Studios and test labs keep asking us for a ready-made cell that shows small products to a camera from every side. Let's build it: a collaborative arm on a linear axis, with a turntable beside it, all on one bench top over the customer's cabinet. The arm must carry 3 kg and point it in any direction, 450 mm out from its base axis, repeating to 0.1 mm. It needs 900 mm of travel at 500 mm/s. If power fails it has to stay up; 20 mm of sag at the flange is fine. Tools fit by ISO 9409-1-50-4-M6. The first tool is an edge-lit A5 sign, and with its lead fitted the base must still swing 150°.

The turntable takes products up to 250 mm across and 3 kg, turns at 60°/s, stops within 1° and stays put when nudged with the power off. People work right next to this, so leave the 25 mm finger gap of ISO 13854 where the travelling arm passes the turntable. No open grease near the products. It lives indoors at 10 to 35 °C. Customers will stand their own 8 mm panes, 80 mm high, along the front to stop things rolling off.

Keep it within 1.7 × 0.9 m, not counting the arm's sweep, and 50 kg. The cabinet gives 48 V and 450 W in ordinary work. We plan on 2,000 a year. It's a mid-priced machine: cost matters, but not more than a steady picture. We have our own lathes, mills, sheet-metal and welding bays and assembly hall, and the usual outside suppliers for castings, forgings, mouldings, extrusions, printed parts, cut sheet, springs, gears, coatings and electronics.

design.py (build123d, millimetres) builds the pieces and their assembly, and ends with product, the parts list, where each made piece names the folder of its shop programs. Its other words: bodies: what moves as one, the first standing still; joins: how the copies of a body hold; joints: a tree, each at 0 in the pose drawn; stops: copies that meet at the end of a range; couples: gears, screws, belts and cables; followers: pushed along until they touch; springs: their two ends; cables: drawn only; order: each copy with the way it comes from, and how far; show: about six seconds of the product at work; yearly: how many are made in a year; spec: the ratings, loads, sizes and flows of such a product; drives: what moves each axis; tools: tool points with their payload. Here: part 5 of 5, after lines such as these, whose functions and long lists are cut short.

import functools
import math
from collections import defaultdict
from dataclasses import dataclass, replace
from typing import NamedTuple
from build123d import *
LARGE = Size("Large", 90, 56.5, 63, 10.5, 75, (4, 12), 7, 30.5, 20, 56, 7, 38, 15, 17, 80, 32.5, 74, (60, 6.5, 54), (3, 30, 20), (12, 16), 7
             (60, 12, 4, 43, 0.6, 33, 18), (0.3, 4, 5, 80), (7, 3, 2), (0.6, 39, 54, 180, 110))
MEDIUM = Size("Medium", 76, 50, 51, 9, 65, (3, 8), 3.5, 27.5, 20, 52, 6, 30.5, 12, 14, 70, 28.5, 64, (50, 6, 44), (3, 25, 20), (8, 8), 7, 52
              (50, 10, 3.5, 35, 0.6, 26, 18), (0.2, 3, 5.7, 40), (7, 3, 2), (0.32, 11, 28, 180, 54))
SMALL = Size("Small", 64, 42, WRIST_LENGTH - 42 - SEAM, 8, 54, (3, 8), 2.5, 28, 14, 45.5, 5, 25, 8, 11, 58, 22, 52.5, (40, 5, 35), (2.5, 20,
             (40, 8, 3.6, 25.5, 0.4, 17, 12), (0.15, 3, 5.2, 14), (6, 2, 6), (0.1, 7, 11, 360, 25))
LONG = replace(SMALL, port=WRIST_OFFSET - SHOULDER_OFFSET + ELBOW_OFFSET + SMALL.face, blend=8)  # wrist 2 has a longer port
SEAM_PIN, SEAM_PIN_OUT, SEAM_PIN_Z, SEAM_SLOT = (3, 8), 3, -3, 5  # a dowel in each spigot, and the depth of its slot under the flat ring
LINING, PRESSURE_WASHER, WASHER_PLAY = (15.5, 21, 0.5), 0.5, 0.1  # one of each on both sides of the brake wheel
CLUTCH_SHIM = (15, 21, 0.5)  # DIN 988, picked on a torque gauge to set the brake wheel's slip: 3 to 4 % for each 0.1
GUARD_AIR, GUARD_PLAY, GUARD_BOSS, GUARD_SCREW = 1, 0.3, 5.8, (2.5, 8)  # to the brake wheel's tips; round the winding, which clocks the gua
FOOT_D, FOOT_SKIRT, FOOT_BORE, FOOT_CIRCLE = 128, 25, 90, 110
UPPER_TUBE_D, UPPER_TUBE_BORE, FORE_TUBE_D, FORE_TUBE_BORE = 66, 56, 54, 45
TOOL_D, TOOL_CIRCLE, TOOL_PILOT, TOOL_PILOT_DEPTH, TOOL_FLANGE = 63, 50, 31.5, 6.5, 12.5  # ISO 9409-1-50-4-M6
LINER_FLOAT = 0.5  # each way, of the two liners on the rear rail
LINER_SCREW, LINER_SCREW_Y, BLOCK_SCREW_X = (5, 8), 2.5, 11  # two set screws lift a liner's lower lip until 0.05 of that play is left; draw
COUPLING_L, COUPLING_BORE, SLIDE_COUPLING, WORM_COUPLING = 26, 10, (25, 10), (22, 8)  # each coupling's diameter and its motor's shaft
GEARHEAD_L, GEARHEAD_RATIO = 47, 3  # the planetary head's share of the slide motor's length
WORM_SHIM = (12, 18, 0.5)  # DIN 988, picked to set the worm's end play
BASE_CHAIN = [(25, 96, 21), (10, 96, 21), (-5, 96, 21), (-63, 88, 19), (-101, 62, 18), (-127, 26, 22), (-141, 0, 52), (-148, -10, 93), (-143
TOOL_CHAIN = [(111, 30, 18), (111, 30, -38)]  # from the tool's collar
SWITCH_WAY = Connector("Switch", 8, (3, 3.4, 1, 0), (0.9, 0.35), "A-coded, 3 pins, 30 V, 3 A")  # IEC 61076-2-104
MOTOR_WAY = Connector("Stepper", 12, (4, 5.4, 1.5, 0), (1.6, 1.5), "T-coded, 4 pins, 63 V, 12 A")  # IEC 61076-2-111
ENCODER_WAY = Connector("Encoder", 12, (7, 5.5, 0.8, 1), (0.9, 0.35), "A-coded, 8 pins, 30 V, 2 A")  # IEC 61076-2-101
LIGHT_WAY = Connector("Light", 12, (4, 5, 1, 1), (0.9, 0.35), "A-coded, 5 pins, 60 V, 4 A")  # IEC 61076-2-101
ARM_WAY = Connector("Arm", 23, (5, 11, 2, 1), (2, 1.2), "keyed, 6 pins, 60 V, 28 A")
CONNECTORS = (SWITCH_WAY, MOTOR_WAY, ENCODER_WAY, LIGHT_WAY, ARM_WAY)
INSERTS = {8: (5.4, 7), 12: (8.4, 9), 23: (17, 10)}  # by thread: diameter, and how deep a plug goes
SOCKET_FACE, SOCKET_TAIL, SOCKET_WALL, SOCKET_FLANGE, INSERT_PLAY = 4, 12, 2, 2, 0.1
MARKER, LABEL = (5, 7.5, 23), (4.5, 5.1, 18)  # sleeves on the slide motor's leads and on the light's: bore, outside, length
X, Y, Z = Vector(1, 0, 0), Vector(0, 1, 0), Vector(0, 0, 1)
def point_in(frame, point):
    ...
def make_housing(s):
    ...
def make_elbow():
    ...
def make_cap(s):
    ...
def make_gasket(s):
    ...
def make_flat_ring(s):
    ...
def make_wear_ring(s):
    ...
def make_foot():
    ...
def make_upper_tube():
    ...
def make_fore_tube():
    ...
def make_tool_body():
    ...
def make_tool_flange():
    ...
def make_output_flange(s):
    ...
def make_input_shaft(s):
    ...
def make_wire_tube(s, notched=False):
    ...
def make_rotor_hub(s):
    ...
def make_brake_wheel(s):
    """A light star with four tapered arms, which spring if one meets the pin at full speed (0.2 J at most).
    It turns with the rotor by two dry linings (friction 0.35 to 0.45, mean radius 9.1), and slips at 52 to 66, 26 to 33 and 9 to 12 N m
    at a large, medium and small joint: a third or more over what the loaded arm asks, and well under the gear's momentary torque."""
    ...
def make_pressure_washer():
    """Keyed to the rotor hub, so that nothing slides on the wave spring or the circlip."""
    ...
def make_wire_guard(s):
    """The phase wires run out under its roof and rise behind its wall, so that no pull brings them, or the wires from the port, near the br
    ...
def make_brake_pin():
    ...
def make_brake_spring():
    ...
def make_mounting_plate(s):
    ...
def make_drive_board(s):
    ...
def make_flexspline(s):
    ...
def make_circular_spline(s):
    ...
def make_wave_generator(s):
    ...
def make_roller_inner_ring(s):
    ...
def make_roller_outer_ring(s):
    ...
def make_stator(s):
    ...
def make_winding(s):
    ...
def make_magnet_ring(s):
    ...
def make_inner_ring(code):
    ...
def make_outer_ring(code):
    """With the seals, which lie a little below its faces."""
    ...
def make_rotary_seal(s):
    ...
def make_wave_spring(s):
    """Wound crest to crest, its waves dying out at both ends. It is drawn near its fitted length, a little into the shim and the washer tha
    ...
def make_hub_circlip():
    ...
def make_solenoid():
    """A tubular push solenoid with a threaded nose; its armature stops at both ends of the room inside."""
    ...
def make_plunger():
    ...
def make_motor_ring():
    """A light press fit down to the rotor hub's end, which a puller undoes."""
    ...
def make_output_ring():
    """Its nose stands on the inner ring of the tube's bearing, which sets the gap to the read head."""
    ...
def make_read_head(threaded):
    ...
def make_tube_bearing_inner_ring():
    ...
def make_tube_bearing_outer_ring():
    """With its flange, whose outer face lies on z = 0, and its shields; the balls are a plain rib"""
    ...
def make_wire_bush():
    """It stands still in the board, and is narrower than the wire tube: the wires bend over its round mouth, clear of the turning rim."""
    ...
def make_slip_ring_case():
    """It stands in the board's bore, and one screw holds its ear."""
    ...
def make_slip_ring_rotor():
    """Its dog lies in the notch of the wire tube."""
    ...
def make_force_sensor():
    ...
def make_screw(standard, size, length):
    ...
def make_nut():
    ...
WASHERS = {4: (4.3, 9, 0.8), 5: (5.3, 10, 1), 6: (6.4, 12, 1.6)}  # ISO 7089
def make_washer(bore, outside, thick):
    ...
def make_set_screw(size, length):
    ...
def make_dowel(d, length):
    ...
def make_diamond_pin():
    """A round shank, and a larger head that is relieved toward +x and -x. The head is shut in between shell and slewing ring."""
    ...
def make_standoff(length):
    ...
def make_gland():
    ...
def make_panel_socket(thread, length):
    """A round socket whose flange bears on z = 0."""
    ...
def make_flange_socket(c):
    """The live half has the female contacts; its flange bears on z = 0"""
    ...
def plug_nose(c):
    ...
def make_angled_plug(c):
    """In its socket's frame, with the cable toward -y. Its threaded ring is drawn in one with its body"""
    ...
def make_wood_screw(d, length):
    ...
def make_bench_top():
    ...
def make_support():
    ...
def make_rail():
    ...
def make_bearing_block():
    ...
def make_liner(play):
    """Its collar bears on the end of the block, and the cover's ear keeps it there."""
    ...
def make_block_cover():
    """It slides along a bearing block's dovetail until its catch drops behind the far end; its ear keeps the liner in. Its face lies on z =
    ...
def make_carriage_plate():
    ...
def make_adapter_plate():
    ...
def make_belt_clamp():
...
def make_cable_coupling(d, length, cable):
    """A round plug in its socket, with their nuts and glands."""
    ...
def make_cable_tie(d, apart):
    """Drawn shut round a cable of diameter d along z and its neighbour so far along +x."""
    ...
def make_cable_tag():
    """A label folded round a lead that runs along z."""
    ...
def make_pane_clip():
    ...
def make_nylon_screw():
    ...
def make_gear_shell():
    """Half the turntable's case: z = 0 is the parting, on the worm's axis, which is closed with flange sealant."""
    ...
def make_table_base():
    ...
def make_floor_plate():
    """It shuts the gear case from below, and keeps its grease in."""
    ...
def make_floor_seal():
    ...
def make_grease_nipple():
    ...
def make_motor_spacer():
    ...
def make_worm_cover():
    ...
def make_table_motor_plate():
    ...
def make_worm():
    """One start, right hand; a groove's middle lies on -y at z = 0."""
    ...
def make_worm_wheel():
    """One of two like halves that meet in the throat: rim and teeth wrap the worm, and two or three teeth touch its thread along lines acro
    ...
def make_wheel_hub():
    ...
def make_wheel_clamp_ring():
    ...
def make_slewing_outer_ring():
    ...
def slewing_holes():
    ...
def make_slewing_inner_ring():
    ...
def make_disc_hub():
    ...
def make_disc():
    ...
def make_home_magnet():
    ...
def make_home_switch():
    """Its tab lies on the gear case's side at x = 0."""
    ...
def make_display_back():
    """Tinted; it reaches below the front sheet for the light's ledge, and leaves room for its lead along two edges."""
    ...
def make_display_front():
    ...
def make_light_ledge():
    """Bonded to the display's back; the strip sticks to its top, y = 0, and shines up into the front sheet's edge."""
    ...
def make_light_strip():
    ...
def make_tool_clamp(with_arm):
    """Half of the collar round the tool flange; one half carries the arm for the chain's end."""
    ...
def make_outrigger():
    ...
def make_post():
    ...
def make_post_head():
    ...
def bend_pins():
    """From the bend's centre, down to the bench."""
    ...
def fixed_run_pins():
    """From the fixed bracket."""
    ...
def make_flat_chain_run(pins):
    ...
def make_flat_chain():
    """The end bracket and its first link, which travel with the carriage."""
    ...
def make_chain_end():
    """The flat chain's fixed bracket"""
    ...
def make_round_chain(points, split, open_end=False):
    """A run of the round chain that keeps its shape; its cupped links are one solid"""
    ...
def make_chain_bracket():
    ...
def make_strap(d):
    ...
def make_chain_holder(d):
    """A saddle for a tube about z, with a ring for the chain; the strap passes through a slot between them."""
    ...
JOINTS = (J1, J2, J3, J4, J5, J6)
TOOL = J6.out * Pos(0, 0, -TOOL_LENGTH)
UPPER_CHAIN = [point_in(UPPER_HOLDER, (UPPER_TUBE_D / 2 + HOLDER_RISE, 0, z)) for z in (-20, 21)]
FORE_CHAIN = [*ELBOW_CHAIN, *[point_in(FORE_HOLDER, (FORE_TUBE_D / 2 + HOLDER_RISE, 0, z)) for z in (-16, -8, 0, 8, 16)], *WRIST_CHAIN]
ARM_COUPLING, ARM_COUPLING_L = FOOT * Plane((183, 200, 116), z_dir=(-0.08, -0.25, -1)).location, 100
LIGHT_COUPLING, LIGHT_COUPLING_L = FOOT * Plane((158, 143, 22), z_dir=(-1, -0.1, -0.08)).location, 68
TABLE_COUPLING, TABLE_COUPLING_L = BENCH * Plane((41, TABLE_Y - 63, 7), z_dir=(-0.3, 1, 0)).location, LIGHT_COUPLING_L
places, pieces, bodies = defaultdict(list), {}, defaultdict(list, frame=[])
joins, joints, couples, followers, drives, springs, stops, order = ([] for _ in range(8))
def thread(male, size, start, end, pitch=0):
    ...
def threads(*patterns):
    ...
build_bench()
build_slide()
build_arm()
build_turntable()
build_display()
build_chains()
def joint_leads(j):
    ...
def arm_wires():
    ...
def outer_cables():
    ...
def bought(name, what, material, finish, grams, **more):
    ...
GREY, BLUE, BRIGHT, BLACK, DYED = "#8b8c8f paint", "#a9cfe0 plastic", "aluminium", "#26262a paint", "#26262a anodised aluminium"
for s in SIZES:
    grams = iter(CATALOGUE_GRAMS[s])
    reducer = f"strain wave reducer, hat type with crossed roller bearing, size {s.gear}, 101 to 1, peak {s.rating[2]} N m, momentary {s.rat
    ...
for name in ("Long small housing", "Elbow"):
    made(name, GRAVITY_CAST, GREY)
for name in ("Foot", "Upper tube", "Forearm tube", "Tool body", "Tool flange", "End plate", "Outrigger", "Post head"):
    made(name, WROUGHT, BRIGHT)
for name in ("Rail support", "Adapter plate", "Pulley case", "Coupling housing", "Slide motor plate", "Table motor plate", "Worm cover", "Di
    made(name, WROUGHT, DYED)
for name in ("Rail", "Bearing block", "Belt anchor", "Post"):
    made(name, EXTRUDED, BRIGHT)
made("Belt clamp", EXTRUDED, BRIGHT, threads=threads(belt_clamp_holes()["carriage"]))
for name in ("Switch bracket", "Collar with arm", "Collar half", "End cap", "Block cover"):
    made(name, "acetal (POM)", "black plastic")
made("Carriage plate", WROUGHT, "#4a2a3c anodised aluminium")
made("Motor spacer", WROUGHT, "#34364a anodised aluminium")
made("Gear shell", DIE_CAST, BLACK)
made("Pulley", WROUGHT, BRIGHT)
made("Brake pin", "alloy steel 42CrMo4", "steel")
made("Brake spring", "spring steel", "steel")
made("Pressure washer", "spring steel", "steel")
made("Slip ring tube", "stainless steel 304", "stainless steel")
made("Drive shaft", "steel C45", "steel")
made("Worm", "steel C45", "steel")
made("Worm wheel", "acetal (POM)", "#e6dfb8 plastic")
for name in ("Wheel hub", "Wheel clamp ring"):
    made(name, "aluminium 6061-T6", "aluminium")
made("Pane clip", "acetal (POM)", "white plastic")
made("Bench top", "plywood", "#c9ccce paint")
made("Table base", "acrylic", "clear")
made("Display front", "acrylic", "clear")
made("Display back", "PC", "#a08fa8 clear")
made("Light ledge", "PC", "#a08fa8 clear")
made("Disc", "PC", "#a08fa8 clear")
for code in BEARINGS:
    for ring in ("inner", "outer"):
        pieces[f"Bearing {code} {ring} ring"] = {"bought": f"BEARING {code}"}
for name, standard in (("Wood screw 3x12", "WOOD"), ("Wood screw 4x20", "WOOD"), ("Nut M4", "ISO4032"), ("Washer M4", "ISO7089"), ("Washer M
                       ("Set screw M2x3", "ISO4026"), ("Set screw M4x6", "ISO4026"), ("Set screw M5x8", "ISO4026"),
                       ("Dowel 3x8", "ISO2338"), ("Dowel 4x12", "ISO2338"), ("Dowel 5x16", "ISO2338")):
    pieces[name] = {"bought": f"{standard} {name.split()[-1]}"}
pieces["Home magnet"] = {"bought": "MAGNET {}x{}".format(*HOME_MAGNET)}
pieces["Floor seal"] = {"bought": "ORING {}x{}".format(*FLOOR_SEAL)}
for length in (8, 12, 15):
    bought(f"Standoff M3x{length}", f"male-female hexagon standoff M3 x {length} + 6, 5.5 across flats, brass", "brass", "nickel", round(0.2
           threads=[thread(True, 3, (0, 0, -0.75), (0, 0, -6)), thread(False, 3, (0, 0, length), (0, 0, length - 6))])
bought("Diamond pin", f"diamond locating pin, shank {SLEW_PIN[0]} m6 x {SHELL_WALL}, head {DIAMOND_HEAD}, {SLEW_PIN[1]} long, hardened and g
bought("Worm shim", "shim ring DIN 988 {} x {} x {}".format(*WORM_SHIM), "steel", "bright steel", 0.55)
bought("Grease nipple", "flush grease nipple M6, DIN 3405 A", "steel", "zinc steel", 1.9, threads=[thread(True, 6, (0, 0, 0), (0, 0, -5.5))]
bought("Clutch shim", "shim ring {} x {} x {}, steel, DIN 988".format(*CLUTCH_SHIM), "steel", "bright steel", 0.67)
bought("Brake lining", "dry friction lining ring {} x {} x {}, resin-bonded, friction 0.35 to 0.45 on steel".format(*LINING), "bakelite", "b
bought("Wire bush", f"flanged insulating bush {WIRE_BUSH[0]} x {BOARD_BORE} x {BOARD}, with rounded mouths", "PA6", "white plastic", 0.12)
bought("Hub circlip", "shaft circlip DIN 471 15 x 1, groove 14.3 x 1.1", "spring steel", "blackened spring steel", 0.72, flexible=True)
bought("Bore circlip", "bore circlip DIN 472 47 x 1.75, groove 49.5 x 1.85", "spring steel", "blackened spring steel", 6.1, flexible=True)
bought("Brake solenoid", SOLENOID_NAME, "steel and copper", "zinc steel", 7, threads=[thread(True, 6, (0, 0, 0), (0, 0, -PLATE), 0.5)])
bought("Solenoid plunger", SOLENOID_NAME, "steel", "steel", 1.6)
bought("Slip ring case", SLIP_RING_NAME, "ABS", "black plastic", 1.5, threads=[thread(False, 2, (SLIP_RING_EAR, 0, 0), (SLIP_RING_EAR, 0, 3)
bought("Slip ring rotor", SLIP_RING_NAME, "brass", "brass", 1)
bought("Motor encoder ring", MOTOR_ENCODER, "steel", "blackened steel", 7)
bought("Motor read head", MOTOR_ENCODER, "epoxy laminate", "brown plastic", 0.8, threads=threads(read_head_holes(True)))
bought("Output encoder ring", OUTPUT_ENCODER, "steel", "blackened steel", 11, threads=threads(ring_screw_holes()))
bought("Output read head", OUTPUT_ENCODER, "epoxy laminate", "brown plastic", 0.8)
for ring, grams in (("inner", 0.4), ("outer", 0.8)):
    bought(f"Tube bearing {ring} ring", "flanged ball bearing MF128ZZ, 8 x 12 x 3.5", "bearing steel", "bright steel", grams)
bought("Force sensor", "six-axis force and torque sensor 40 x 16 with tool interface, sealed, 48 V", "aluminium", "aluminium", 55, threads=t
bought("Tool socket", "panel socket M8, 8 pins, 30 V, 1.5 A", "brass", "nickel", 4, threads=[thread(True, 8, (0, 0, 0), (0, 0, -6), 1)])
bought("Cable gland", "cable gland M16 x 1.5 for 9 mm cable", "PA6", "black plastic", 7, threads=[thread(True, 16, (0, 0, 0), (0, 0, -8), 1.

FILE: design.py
for c in CONNECTORS:
    socket_grams, plug_grams = {8: (12, 4), 12: (22, 10), 23: (65, 130)}[c.thread]
    bought(c.name + " socket", f"flanged bulkhead socket M{c.thread} x 1, {c.coding}", "brass", "nickel", socket_grams,
           threads=[thread(False, c.thread, (0, 0, SOCKET_FACE), (0, 0, SOCKET_FACE - INSERTS[c.thread][1]), 1)])
    bought(c.name + " plug", f"angled cable plug M{c.thread} x 1 with cable grip, {c.coding}", *(("zinc", "nickel") if c is ARM_WAY else ("PA6", "black plastic")), plug_grams,
           threads=[thread(True, c.thread, (0, 0, SOCKET_FACE), (0, 0, plug_nose(c)), 1)])
bought("Nylon screw", "slotted pan head screw M5x6, polyamide", "PA6", "white plastic", 0.35, threads=[thread(True, 5, (0, 0, 0), (0, 0, -6))])
bought("Light strip", "self-adhesive LED strip 200 x 5, white, 24 V, 3 W", "epoxy laminate", "white plastic", 3)
bought("Cable tie", "cable tie 3.6 x 140, nylon, 180 N", "pa66", "black plastic", 0.3, flexible=True)
bought("Long cable tie", "cable tie 3.6 x 200, nylon, 180 N", "pa66", "black plastic", 0.5, flexible=True)
bought("Cable tag", "self-adhesive cable label 19 x 40", "PET", "white plastic", 0.25)
bought("Marker sleeve", "clear cable marker sleeve 23 long, for a 5 mm cable", "PVC", "clear", 0.7)
bought("Label sleeve", "heat-shrink cable label 18 long, for a 4.5 mm cable", "LDPE", "white plastic", 0.08)
bought("Liner", "dry-running polymer liner for a 20 mm round rail", "acetal (POM)", "#d9cf9a plastic", 4.9)
bought("Floating liner", "dry-running polymer liner for a 20 mm round rail, floating", "acetal (POM)", "#d9cf9a plastic", 3.9)
bought("Belt", "timing belt HTD 8M, 20 wide, steel cords, 3024 long", "rubber", "#cfe8e0 plastic", 390, flexible=True)
bought("Key", "parallel key DIN6885 A 5 x 5 x 20, steel C45", "steel C45", "steel", 3.7)
for name, (d, shaft), torque, grams in (("Coupling", WORM_COUPLING, 4, 21), ("Slide coupling", SLIDE_COUPLING, 9, 27)):
    bought(name, f"flexible shaft coupling {d} x {COUPLING_L}, bores {shaft} and {COUPLING_BORE}, {torque} N m", "aluminium", "aluminium", grams, threads=threads(*coupling_holes(d)))
SLIDE_STEPPER_NAME = f"NEMA 23 stepper motor 56 x 78, 2 N m, 48 V, 4 A, with encoder and planetary gearbox {GEARHEAD_RATIO} to 1, D shaft 10"
TABLE_STEPPER_NAME = "NEMA 24 stepper motor 60 x 111, D shaft 8, 3.5 N m, 48 V, 4 A"
bought("Slide stepper", SLIDE_STEPPER_NAME, "laminated steel", BLACK, 1050)
bought("Slide stepper gearhead", SLIDE_STEPPER_NAME, "steel", "bright steel", 600)
bought("Slide stepper shaft", SLIDE_STEPPER_NAME, "stainless steel 303", "steel", 30)
bought("Slide stepper hood", SLIDE_STEPPER_NAME, "aluminium", BRIGHT, 180,
       threads=[thread(True, c.thread, point_in(at, Z * 5), point_in(at, Z * HOOD_SOCKET), 1) for c, at in HOOD_SOCKETS])
bought("Table stepper", TABLE_STEPPER_NAME, "laminated steel", BLACK, 1500)
bought("Table stepper shaft", TABLE_STEPPER_NAME, "stainless steel 303", "steel", 20)
for c, _ in HOOD_SOCKETS:
    bought(c.name + " plug nut", f"moulded cable plug M12, {c.coding}", "brass", "nickel", 8, threads=[thread(False, c.thread, (0, 0, 0), (0, 0, PLUG_NUT[0]), 1)])
    bought(c.name + " plug grip", f"moulded cable plug M12, {c.coding}", "PA6", "#7fb582 plastic", 6)
bought("Arm cable coupling", f"round cable plug and socket M23, {ARM_WAY.coding}", "brass", "nickel", 160)
for name, c in (("Lead coupling", LIGHT_WAY), ("Stepper lead coupling", MOTOR_WAY)):
    bought(name, f"cable plug and socket M12, {c.coding}", "PA6", "black plastic", 22)
bought("End switch", "inductive proximity switch 8 x 8 x 30, senses all metals at 4 mm, 24 V", "zinc", "nickel", 9, threads=threads(*end_switch_holes()))
bought("Home switch", "magnetic proximity switch with a mounting tab, 3 mT, 24 V", "PA6", "dark grey plastic", 6)
bought("Slewing outer ring", "polymer-lined slewing ring bearing 149 x 50", "aluminium", BLACK, 220)
bought("Slewing inner ring", "polymer-lined slewing ring bearing 149 x 50", "aluminium", BLACK, 190, threads=threads(*slewing_holes()))
for name, grams in (("Flat chain", 50), ("Flat chain bend", 170), ("Flat chain fixed run", 250), ("Flat chain end", 22)):
    bought(name, "energy chain 35 x 36, bend radius 100, 29 links, 1310 long, with both end brackets", "PA6-GF30", "#2c2c2e plastic", grams)
bought("Chain bracket", "end clip for a round energy chain 34.5", "PA6-GF30", "black plastic", 24)
for name, grams in (("Base", 85), ("Upper", 13), ("Forearm", 115), ("Tool", 40)):
    bought(name + " round chain", f"three-dimensional energy chain 34.5, {name.lower()} run", "PA6-GF30", "black plastic", grams)
for name, d in (("Upper", UPPER_TUBE_D), ("Forearm", FORE_TUBE_D)):
    bought(name + " chain holder", f"saddle clip for a round energy chain on a {d} mm tube", "PA6-GF30", "black plastic", 18)
    bought(name + " strap", f"rubber-backed hook-and-loop strap 24 wide, for a {d} mm tube", "fabric", "black fabric", 9)


def copies(name, piece):
    return [place * piece for place in places[name]]


if __name__ == "__main__":
    assembly = Compound(children=[
        *copies("Bench top", make_bench_top()),  # Bench top

        *copies("Pane clip", make_pane_clip()),  # Pane clip
        *copies("Stepper socket", make_flange_socket(MOTOR_WAY)),  # Stepper socket
        *copies("Stepper plug", make_angled_plug(MOTOR_WAY)),  # Stepper plug
        *copies("Encoder socket", make_flange_socket(ENCODER_WAY)),  # Encoder socket
        *copies("Encoder plug", make_angled_plug(ENCODER_WAY)),  # Encoder plug
        *copies("Light socket", make_flange_socket(LIGHT_WAY)),  # Light socket
        *copies("Light plug", make_angled_plug(LIGHT_WAY)),  # Light plug
        *copies("Arm socket", make_flange_socket(ARM_WAY)),  # Arm socket
        *copies("Arm plug", make_angled_plug(ARM_WAY)),  # Arm plug
        *copies("Switch socket", make_flange_socket(SWITCH_WAY)),  # Switch socket
        *copies("Switch plug", make_angled_plug(SWITCH_WAY)),  # Switch plug
        *copies("Carriage plate", make_carriage_plate()),  # Carriage plate
        *copies("Bearing block", make_bearing_block()),  # Bearing block
        *copies("Floating liner", make_liner(LINER_FLOAT)),  # Floating liner
        *copies("Block cover", make_block_cover()),  # Block cover
        *copies("Liner", make_liner(0)),  # Liner
        *copies("Belt anchor", make_belt_anchor()),  # Belt anchor
        *copies("Rail", make_rail()),  # Rail
        *copies("Pulley case", make_pulley_case()),  # Pulley case
        *copies("Pulley", make_pulley()),  # Pulley
        *copies("Bearing 6005 inner ring", make_inner_ring("6005")),  # Bearing 6005 inner ring
        *copies("Bearing 6005 outer ring", make_outer_ring("6005")),  # Bearing 6005 outer ring
        *copies("Bore circlip", make_bore_circlip()),  # Bore circlip
        *copies("End plate", make_end_plate()),  # End plate
        *copies("Belt", make_belt()),  # Belt
        *copies("Belt clamp", make_belt_clamp()),  # Belt clamp
        *copies("End cap", make_end_cap()),  # End cap
        *copies("Switch bracket", make_switch_bracket()),  # Switch bracket
        *copies("End switch", make_end_switch()),  # End switch
        *copies("Drive shaft", make_drive_shaft()),  # Drive shaft
        *copies("Key", make_key()),  # Key
        *copies("Slide stepper", make_slide_stepper()),  # Slide stepper
        *copies("Slide stepper gearhead", make_gearhead()),  # Slide stepper gearhead
        *copies("Slide stepper shaft", make_stepper_shaft(SLIDE_COUPLING[1])),  # Slide stepper shaft
        *copies("Slide stepper hood", make_motor_hood()),  # Slide stepper hood
        *copies("Slide coupling", make_coupling(*SLIDE_COUPLING)),  # Slide coupling
        *copies("Coupling", make_coupling(*WORM_COUPLING)),  # Coupling
        *copies("Coupling housing", make_coupling_housing()),  # Coupling housing
        *copies("Slide motor plate", make_slide_motor_plate()),  # Slide motor plate
        *copies("Stepper plug nut", make_plug_nut()),  # Stepper plug nut
        *copies("Stepper plug grip", make_plug_grip(MOTOR_WAY)),  # Stepper plug grip
        *copies("Encoder plug nut", make_plug_nut()),  # Encoder plug nut
        *copies("Encoder plug grip", make_plug_grip(ENCODER_WAY)),  # Encoder plug grip
        *copies("Rail support", make_support()),  # Rail support
        *copies("Adapter plate", make_adapter_plate()),  # Adapter plate
        *copies("Cable gland", make_gland()),  # Cable gland
        *copies("Foot", make_foot()),  # Foot
        *copies("Tool body", make_tool_body()),  # Tool body
        *copies("Force sensor", make_force_sensor()),  # Force sensor
        *copies("Tool flange", make_tool_flange()),  # Tool flange
        *copies("Tool socket", make_panel_socket(8, 6)),  # Tool socket
        *copies("Large housing", make_housing(LARGE)),  # Large housing
        *copies("Large wear ring", make_wear_ring(LARGE)),  # Large wear ring
        *copies("Large stator", make_stator(LARGE)),  # Large stator
        *copies("Large winding", make_winding(LARGE)),  # Large winding
        *copies("Bearing 6802 inner ring", make_inner_ring("6802")),  # Bearing 6802 inner ring
        *copies("Bearing 6802 outer ring", make_outer_ring("6802")),  # Bearing 6802 outer ring
        *copies("Large flexspline", make_flexspline(LARGE)),  # Large flexspline
        *copies("Large circular spline", make_circular_spline(LARGE)),  # Large circular spline
        *copies("Large roller bearing outer ring", make_roller_outer_ring(LARGE)),  # Large roller bearing outer ring
        *copies("Large roller bearing inner ring", make_roller_inner_ring(LARGE)),  # Large roller bearing inner ring
        *copies("Large wave generator", make_wave_generator(LARGE)),  # Large wave generator
        *copies("Large input shaft", make_input_shaft(LARGE)),  # Large input shaft
        *copies("Large output flange", make_output_flange(LARGE)),  # Large output flange
        *copies("Large wire tube", make_wire_tube(LARGE)),  # Large wire tube
        *copies("Large rotary seal", make_rotary_seal(LARGE)),  # Large rotary seal
        *copies("Large rotor hub", make_rotor_hub(LARGE)),  # Large rotor hub
        *copies("Large magnet ring", make_magnet_ring(LARGE)),  # Large magnet ring
        *copies("Large wave spring", make_wave_spring(LARGE)),  # Large wave spring
        *copies("Large brake wheel", make_brake_wheel(LARGE)),  # Large brake wheel
        *copies("Large wire guard", make_wire_guard(LARGE)),  # Large wire guard
        *copies("Hub circlip", make_hub_circlip()),  # Hub circlip
        *copies("Clutch shim", make_washer(*CLUTCH_SHIM)),  # Clutch shim
        *copies("Pressure washer", make_pressure_washer()),  # Pressure washer
        *copies("Brake lining", make_washer(*LINING)),  # Brake lining
        *copies("Brake spring", make_brake_spring()),  # Brake spring
        *copies("Brake pin", make_brake_pin()),  # Brake pin
        *copies("Brake solenoid", make_solenoid()),  # Brake solenoid
        *copies("Solenoid plunger", make_plunger()),  # Solenoid plunger
        *copies("Motor encoder ring", make_motor_ring()),  # Motor encoder ring
        *copies("Output encoder ring", make_output_ring()),  # Output encoder ring
        *copies("Motor read head", make_read_head(True)),  # Motor read head
        *copies("Output read head", make_read_head(False)),  # Output read head
        *copies("Large mounting plate", make_mounting_plate(LARGE)),  # Large mounting plate
        *copies("Tube bearing inner ring", make_tube_bearing_inner_ring()),  # Tube bearing inner ring
        *copies("Tube bearing outer ring", make_tube_bearing_outer_ring()),  # Tube bearing outer ring
        *copies("Large drive board", make_drive_board(LARGE)),  # Large drive board
        *copies("Wire bush", make_wire_bush()),  # Wire bush
        *copies("Large flat ring", make_flat_ring(LARGE)),  # Large flat ring
        *copies("Upper tube", make_upper_tube()),  # Upper tube
        *copies("Medium housing", make_housing(MEDIUM)),  # Medium housing
        *copies("Medium wear ring", make_wear_ring(MEDIUM)),  # Medium wear ring
        *copies("Medium stator", make_stator(MEDIUM)),  # Medium stator
        *copies("Medium winding", make_winding(MEDIUM)),  # Medium winding
        *copies("Medium flexspline", make_flexspline(MEDIUM)),  # Medium flexspline
        *copies("Medium circular spline", make_circular_spline(MEDIUM)),  # Medium circular spline
        *copies("Medium roller bearing outer ring", make_roller_outer_ring(MEDIUM)),  # Medium roller bearing outer ring
        *copies("Medium roller bearing inner ring", make_roller_inner_ring(MEDIUM)),  # Medium roller bearing inner ring
        *copies("Medium wave generator", make_wave_generator(MEDIUM)),  # Medium wave generator
        *copies("Medium input shaft", make_input_shaft(MEDIUM)),  # Medium input shaft
        *copies("Medium output flange", make_output_flange(MEDIUM)),  # Medium output flange
        *copies("Medium wire tube", make_wire_tube(MEDIUM)),  # Medium wire tube
        *copies("Medium rotary seal", make_rotary_seal(MEDIUM)),  # Medium rotary seal
        *copies("Medium rotor hub", make_rotor_hub(MEDIUM)),  # Medium rotor hub
        *copies("Medium magnet ring", make_magnet_ring(MEDIUM)),  # Medium magnet ring
        *copies("Medium wave spring", make_wave_spring(MEDIUM)),  # Medium wave spring
        *copies("Medium brake wheel", make_brake_wheel(MEDIUM)),  # Medium brake wheel
        *copies("Medium wire guard", make_wire_guard(MEDIUM)),  # Medium wire guard
        *copies("Medium mounting plate", make_mounting_plate(MEDIUM)),  # Medium mounting plate
        *copies("Medium drive board", make_drive_board(MEDIUM)),  # Medium drive board
        *copies("Medium flat ring", make_flat_ring(MEDIUM)),  # Medium flat ring
        *copies("Elbow", make_elbow()),  # Elbow
        *copies("Forearm tube", make_fore_tube()),  # Forearm tube
        *copies("Small flat ring", make_flat_ring(SMALL)),  # Small flat ring
        *copies("Small housing", make_housing(SMALL)),  # Small housing
        *copies("Small wear ring", make_wear_ring(SMALL)),  # Small wear ring
        *copies("Small stator", make_stator(SMALL)),  # Small stator
        *copies("Small winding", make_winding(SMALL)),  # Small winding
        *copies("Bearing 6801 inner ring", make_inner_ring("6801")),  # Bearing 6801 inner ring
        *copies("Bearing 6801 outer ring", make_outer_ring("6801")),  # Bearing 6801 outer ring
        *copies("Small flexspline", make_flexspline(SMALL)),  # Small flexspline
        *copies("Small circular spline", make_circular_spline(SMALL)),  # Small circular spline
        *copies("Small roller bearing outer ring", make_roller_outer_ring(SMALL)),  # Small roller bearing outer ring
        *copies("Small roller bearing inner ring", make_roller_inner_ring(SMALL)),  # Small roller bearing inner ring
        *copies("Small wave generator", make_wave_generator(SMALL)),  # Small wave generator
        *copies("Small input shaft", make_input_shaft(SMALL)),  # Small input shaft
        *copies("Small output flange", make_output_flange(SMALL)),  # Small output flange
        *copies("Small wire tube", make_wire_tube(SMALL)),  # Small wire tube
        *copies("Small rotary seal", make_rotary_seal(SMALL)),  # Small rotary seal
        *copies("Small rotor hub", make_rotor_hub(SMALL)),  # Small rotor hub
        *copies("Small magnet ring", make_magnet_ring(SMALL)),  # Small magnet ring
        *copies("Small wave spring", make_wave_spring(SMALL)),  # Small wave spring
        *copies("Small brake wheel", make_brake_wheel(SMALL)),  # Small brake wheel
        *copies("Small wire guard", make_wire_guard(SMALL)),  # Small wire guard
        *copies("Small mounting plate", make_mounting_plate(SMALL)),  # Small mounting plate
        *copies("Small drive board", make_drive_board(SMALL)),  # Small drive board
        *copies("Long small housing", make_housing(LONG)),  # Long small housing
        *copies("Slip ring case", make_slip_ring_case()),  # Slip ring case
        *copies("Slip ring rotor", make_slip_ring_rotor()),  # Slip ring rotor
        *copies("Slip ring tube", make_wire_tube(SMALL, notched=True)),  # Slip ring tube
        *copies("Large gasket", make_gasket(LARGE)),  # Large gasket
        *copies("Large cap", make_cap(LARGE)),  # Large cap
        *copies("Medium gasket", make_gasket(MEDIUM)),  # Medium gasket
        *copies("Medium cap", make_cap(MEDIUM)),  # Medium cap
        *copies("Small gasket", make_gasket(SMALL)),  # Small gasket
        *copies("Small cap", make_cap(SMALL)),  # Small cap
        *copies("Worm wheel", make_worm_wheel()),  # Worm wheel
        *copies("Wheel hub", make_wheel_hub()),  # Wheel hub
        *copies("Wheel clamp ring", make_wheel_clamp_ring()),  # Wheel clamp ring
        *copies("Worm", make_worm()),  # Worm
        *copies("Bearing 6001 inner ring", make_inner_ring("6001")),  # Bearing 6001 inner ring
        *copies("Bearing 6001 outer ring", make_outer_ring("6001")),  # Bearing 6001 outer ring
        *copies("Worm shim", make_washer(*WORM_SHIM)),  # Worm shim
        *copies("Motor spacer", make_motor_spacer()),  # Motor spacer
        *copies("Worm cover", make_worm_cover()),  # Worm cover
        *copies("Table stepper", make_table_stepper()),  # Table stepper
        *copies("Table stepper shaft", make_stepper_shaft(WORM_COUPLING[1])),  # Table stepper shaft
        *copies("Gear shell", make_gear_shell()),  # Gear shell
        *copies("Floor plate", make_floor_plate()),  # Floor plate
        *copies("Floor seal", make_floor_seal()),  # Floor seal
        *copies("Grease nipple", make_grease_nipple()),  # Grease nipple
        *copies("Slewing outer ring", make_slewing_outer_ring()),  # Slewing outer ring
        *copies("Slewing inner ring", make_slewing_inner_ring()),  # Slewing inner ring
        *copies("Table motor plate", make_table_motor_plate()),  # Table motor plate
        *copies("Home switch", make_home_switch()),  # Home switch
        *copies("Disc", make_disc()),  # Disc
        *copies("Home magnet", make_home_magnet()),  # Home magnet
        *copies("Table base", make_table_base()),  # Table base
        *copies("Lead coupling", make_cable_coupling(14, LIGHT_COUPLING_L, 4.5)),  # Lead coupling
        *copies("Stepper lead coupling", make_cable_coupling(14, TABLE_COUPLING_L, 4)),  # Stepper lead coupling
        *copies("Disc hub", make_disc_hub()),  # Disc hub
        *copies("Collar with arm", make_tool_clamp(True)),  # Collar with arm
        *copies("Collar half", make_tool_clamp(False)),  # Collar half
        *copies("Display back", make_display_back()),  # Display back
        *copies("Light ledge", make_light_ledge()),  # Light ledge
        *copies("Light strip", make_light_strip()),  # Light strip
        *copies("Display front", make_display_front()),  # Display front
        *copies("Outrigger", make_outrigger()),  # Outrigger
        *copies("Post", make_post()),  # Post
        *copies("Post head", make_post_head()),  # Post head
        *copies("Flat chain", make_flat_chain()),  # Flat chain
        *copies("Flat chain bend", make_flat_chain_run(bend_pins())),  # Flat chain bend
        *copies("Flat chain fixed run", make_flat_chain_run(fixed_run_pins())),  # Flat chain fixed run
        *copies("Flat chain end", make_chain_end()),  # Flat chain end
        *copies("Chain bracket", make_chain_bracket()),  # Chain bracket
        *copies("Upper chain holder", make_chain_holder(UPPER_TUBE_D)),  # Upper chain holder
        *copies("Upper strap", make_strap(UPPER_TUBE_D)),  # Upper strap
        *copies("Forearm chain holder", make_chain_holder(FORE_TUBE_D)),  # Forearm chain holder
        *copies("Forearm strap", make_strap(FORE_TUBE_D)),  # Forearm strap
        *copies("Base round chain", make_round_chain(BASE_CHAIN, (-0.3, -1, -0.8))),  # Base round chain
        *copies("Upper round chain", make_round_chain(UPPER_CHAIN, Y)),  # Upper round chain
        *copies("Forearm round chain", make_round_chain(FORE_CHAIN, Z)),  # Forearm round chain
        *copies("Tool round chain", make_round_chain(TOOL_CHAIN, Y, open_end=True)),  # Tool round chain
        *copies("Arm cable coupling", make_cable_coupling(28, ARM_COUPLING_L, 12)),  # Arm cable coupling
        *copies("Cable tie", make_cable_tie(5, 5)),  # Cable tie
        *copies("Long cable tie", make_cable_tie(12, 5.55)),  # Long cable tie
        *copies("Cable tag", make_cable_tag()),  # Cable tag
        *copies("Marker sleeve", make_washer(*MARKER)),  # Marker sleeve
        *copies("Label sleeve", make_washer(*LABEL)),  # Label sleeve
        *copies("Countersunk screw M4x25", make_screw("ISO10642", 4, 25)),  # Countersunk screw M4x25
        *copies("Wood screw 3x12", make_wood_screw(3, 12)),  # Wood screw 3x12
        *copies("Nylon screw", make_nylon_screw()),  # Nylon screw
        *copies("Countersunk screw M6x25", make_screw("ISO10642", 6, 25)),  # Countersunk screw M6x25
        *copies("Dowel 3x8", make_dowel(*SEAM_PIN)),  # Dowel 3x8
        *copies("Dowel 4x12", make_dowel(4, 12)),  # Dowel 4x12
        *copies("Diamond pin", make_diamond_pin()),  # Diamond pin
        *copies("Cap screw M6x25", make_screw("ISO4762", 6, 25)),  # Cap screw M6x25
        *copies("Cap screw M8x25", make_screw("ISO4762", 8, 25)),  # Cap screw M8x25
        *copies("Cap screw M5x60", make_screw("ISO4762", 5, 60)),  # Cap screw M5x60
        *copies("Washer M6", make_washer(*WASHERS[6])),  # Washer M6
        *copies("Button screw M3x10", make_screw("ISO7380", 3, 10)),  # Button screw M3x10
        *copies("Cap screw M3x16", make_screw("ISO4762", 3, 16)),  # Cap screw M3x16
        *copies("Button screw M3x8", make_screw("ISO7380", 3, 8)),  # Button screw M3x8
        *copies("Set screw M2x3", make_set_screw(2, 3)),  # Set screw M2x3
        *copies("Set screw M4x6", make_set_screw(4, 6)),  # Set screw M4x6
        *copies("Set screw M5x8", make_set_screw(*LINER_SCREW)),  # Set screw M5x8
        *copies("Cap screw M4x35", make_screw("ISO4762", 4, 35)),  # Cap screw M4x35
        *copies("Cap screw M4x12", make_screw("ISO4762", 4, 12)),  # Cap screw M4x12
        *copies("Cap screw M4x14", make_screw("ISO4762", 4, 14)),  # Cap screw M4x14
        *copies("Countersunk screw M6x40", make_screw("ISO10642", 6, 40)),  # Countersunk screw M6x40
        *copies("Dowel 5x16", make_dowel(5, 16)),  # Dowel 5x16
        *copies("Cap screw M6x14", make_screw("ISO4762", 6, 14)),  # Cap screw M6x14
        *copies("Cap screw M6x30", make_screw("ISO4762", 6, 30)),  # Cap screw M6x30
        *copies("Cap screw M3x10", make_screw("ISO4762", 3, 10)),  # Cap screw M3x10
        *copies("Countersunk screw M3x8", make_screw("ISO10642", 3, 8)),  # Countersunk screw M3x8
        *copies("Standoff M3x8", make_standoff(8)),  # Standoff M3x8
        *copies("Standoff M3x15", make_standoff(15)),  # Standoff M3x15
        *copies("Cap screw M3x30", make_screw("ISO4762", 3, 30)),  # Cap screw M3x30
        *copies("Cap screw M3x20", make_screw("ISO4762", 3, 20)),  # Cap screw M3x20
        *copies("Cap screw M2x6", make_screw("ISO4762", 2, 6)),  # Cap screw M2x6
        *copies("Seam screw M4x12", make_screw("DIN965", 4, 12)),  # Seam screw M4x12
        *copies("Standoff M3x12", make_standoff(12)),  # Standoff M3x12
        *copies("Cap screw M3x25", make_screw("ISO4762", 3, 25)),  # Cap screw M3x25
        *copies("Seam screw M3x8", make_screw("DIN965", 3, 8)),  # Seam screw M3x8
        *copies("Cap screw M2.5x20", make_screw("ISO4762", 2.5, 20)),  # Cap screw M2.5x20
        *copies("Cap screw M2.5x16", make_screw("ISO4762", 2.5, 16)),  # Cap screw M2.5x16
        *copies("Cap screw M2.5x8", make_screw("ISO4762", *GUARD_SCREW)),  # Cap screw M2.5x8
        *copies("Button screw M3x6", make_screw("ISO7380", 3, 6)),  # Button screw M3x6
        *copies("Button screw M5x20", make_screw("ISO7380", 5, 20)),  # Button screw M5x20
        *copies("Washer M5", make_washer(*WASHERS[5])),  # Washer M5
        *copies("Cap screw M5x50", make_screw("ISO4762", 5, 50)),  # Cap screw M5x50
        *copies("Countersunk screw M3x10", make_screw("ISO10642", 3, 10)),  # Countersunk screw M3x10
        *copies("Cap screw M3x50", make_screw("ISO4762", 3, 50)),  # Cap screw M3x50
        *copies("Nut M4", make_nut()),  # Nut M4
        *copies("Washer M4", make_washer(*WASHERS[4])),  # Washer M4
        *copies("Cap screw M4x10", make_screw("ISO4762", 4, 10)),  # Cap screw M4x10
        *copies("Cap screw M2x4", make_screw("ISO4762", 2, 4)),  # Cap screw M2x4
        *copies("Countersunk screw M5x35", make_screw("ISO10642", 5, 35)),  # Countersunk screw M5x35
        *copies("Countersunk screw M5x12", make_screw("ISO10642", 5, 12)),  # Countersunk screw M5x12
        *copies("Button screw M5x25", make_screw("ISO7380", 5, 25)),  # Button screw M5x25
        *copies("Cap screw M4x16", make_screw("ISO4762", 4, 16)),  # Cap screw M4x16
        *copies("Countersunk screw M6x16", make_screw("ISO10642", 6, 16)),  # Countersunk screw M6x16
        *copies("Button screw M4x20", make_screw("ISO7380", 4, 20)),  # Button screw M4x20
        *copies("Wood screw 4x20", make_wood_screw(4, 20)),  # Wood screw 4x20
    ])

# Supply rails, each fused in the cabinet under the bench; no mains reaches the bench top. The two-channel stop circuit lets the drives brake for 0.5 s, then cuts the three drive rails:
#   48 V, 15 A    arm, 24 A for a second: M23 socket and plug, blue cable, M23 coupling, gland in the foot, then red and black wires from board to board; the white lead is the bus pair
#                 peak into base, shoulder, elbow and wrists 23.3, 17.3, 11.3, 7.8, 5.3 and 2.8 A, by terminals of 24 and 17.5 A and plugs of 30 A (XT30) and 8.5 A (Micro-Fit)
#                 braking energy goes back by the same wires to a chopper (on at 52 V) and a 6.8 ohm, 100 W resistor in the cabinet, on the arm's side of fuse and contactors
#                 each board: bridge to the motor (yellow, green, blue), 12 V switch to the brake solenoid (brown pair), 5 V and data for two read heads (grey)
#                 the solenoid's 30 ohm coil has the full 12 V for 0.1 s to pull in, and is then held by pulses of 40 %
#                 wrist 3 passes supply (fused at 1 A on its board) and bus through the slip ring to the force sensor, which feeds the tool socket with 24 V, 0.6 A
#   48 V, 4 A     slide stepper, from its driver by T-coded M12 plugs on bench and hood; its encoder (5 V) by A-coded ones with 8 pins
#   48 V, 4 A     table stepper, from its driver by a T-coded M12 plug and the coupling on the bench
#   24 V, 0.5 A   two end switches and the home switch, each by an M8 plug to an input of its driver; the light strip by an A-coded M12 plug with 5 pins, through both chains
cables = [*arm_wires(), *[lead for j in JOINTS for lead in joint_leads(j)], *outer_cables()]

product = {
    "name": "Collaborative arm on a belt slide, with a turntable",
    "yearly": 2000,
    "pieces": pieces, "bodies": dict(bodies), "joins": joins, "joints": joints, "stops": stops, "couples": couples, "followers": followers, "springs": springs,
    "drives": drives, "cables": cables, "order": order,
    "tools": [{"on": "Tool flange-1", "at": list(TOOL.position), "payload_kg": 3}],
    "show": [{"move": {"slide": 130, "base": 15, "shoulder": -14, "elbow": -10, "wrist 1": 24, "wrist 2": 15, "turntable": 90}, "seconds": 1.2},
             {"move": {"slide": 420, "base": -12, "shoulder": -22, "elbow": -22, "wrist 1": 20, "wrist 2": -25, "wrist 3": 25, "turntable": 180}, "seconds": 1.6},
             {"move": {"slide": 700, "base": 30, "shoulder": -8, "elbow": 22, "wrist 1": -14, "wrist 2": 20, "wrist 3": -25, "turntable": 270}, "seconds": 1.6},
             {"move": {"slide": 0, "base": 0, "shoulder": 0, "elbow": 0, "wrist 1": 0, "wrist 2": 0, "wrist 3": 0, "turntable": 360}, "seconds": 1.8}],
    "spec": {"grams": 43000, "volts": 48, "watts": 450,  # the arm's 250 W and 100 W for each stepper
             "mates": [["Tool flange-1", f"PCD {TOOL_CIRCLE}"], ["Foot-1", f"PCD {FOOT_CIRCLE}"]]},
}
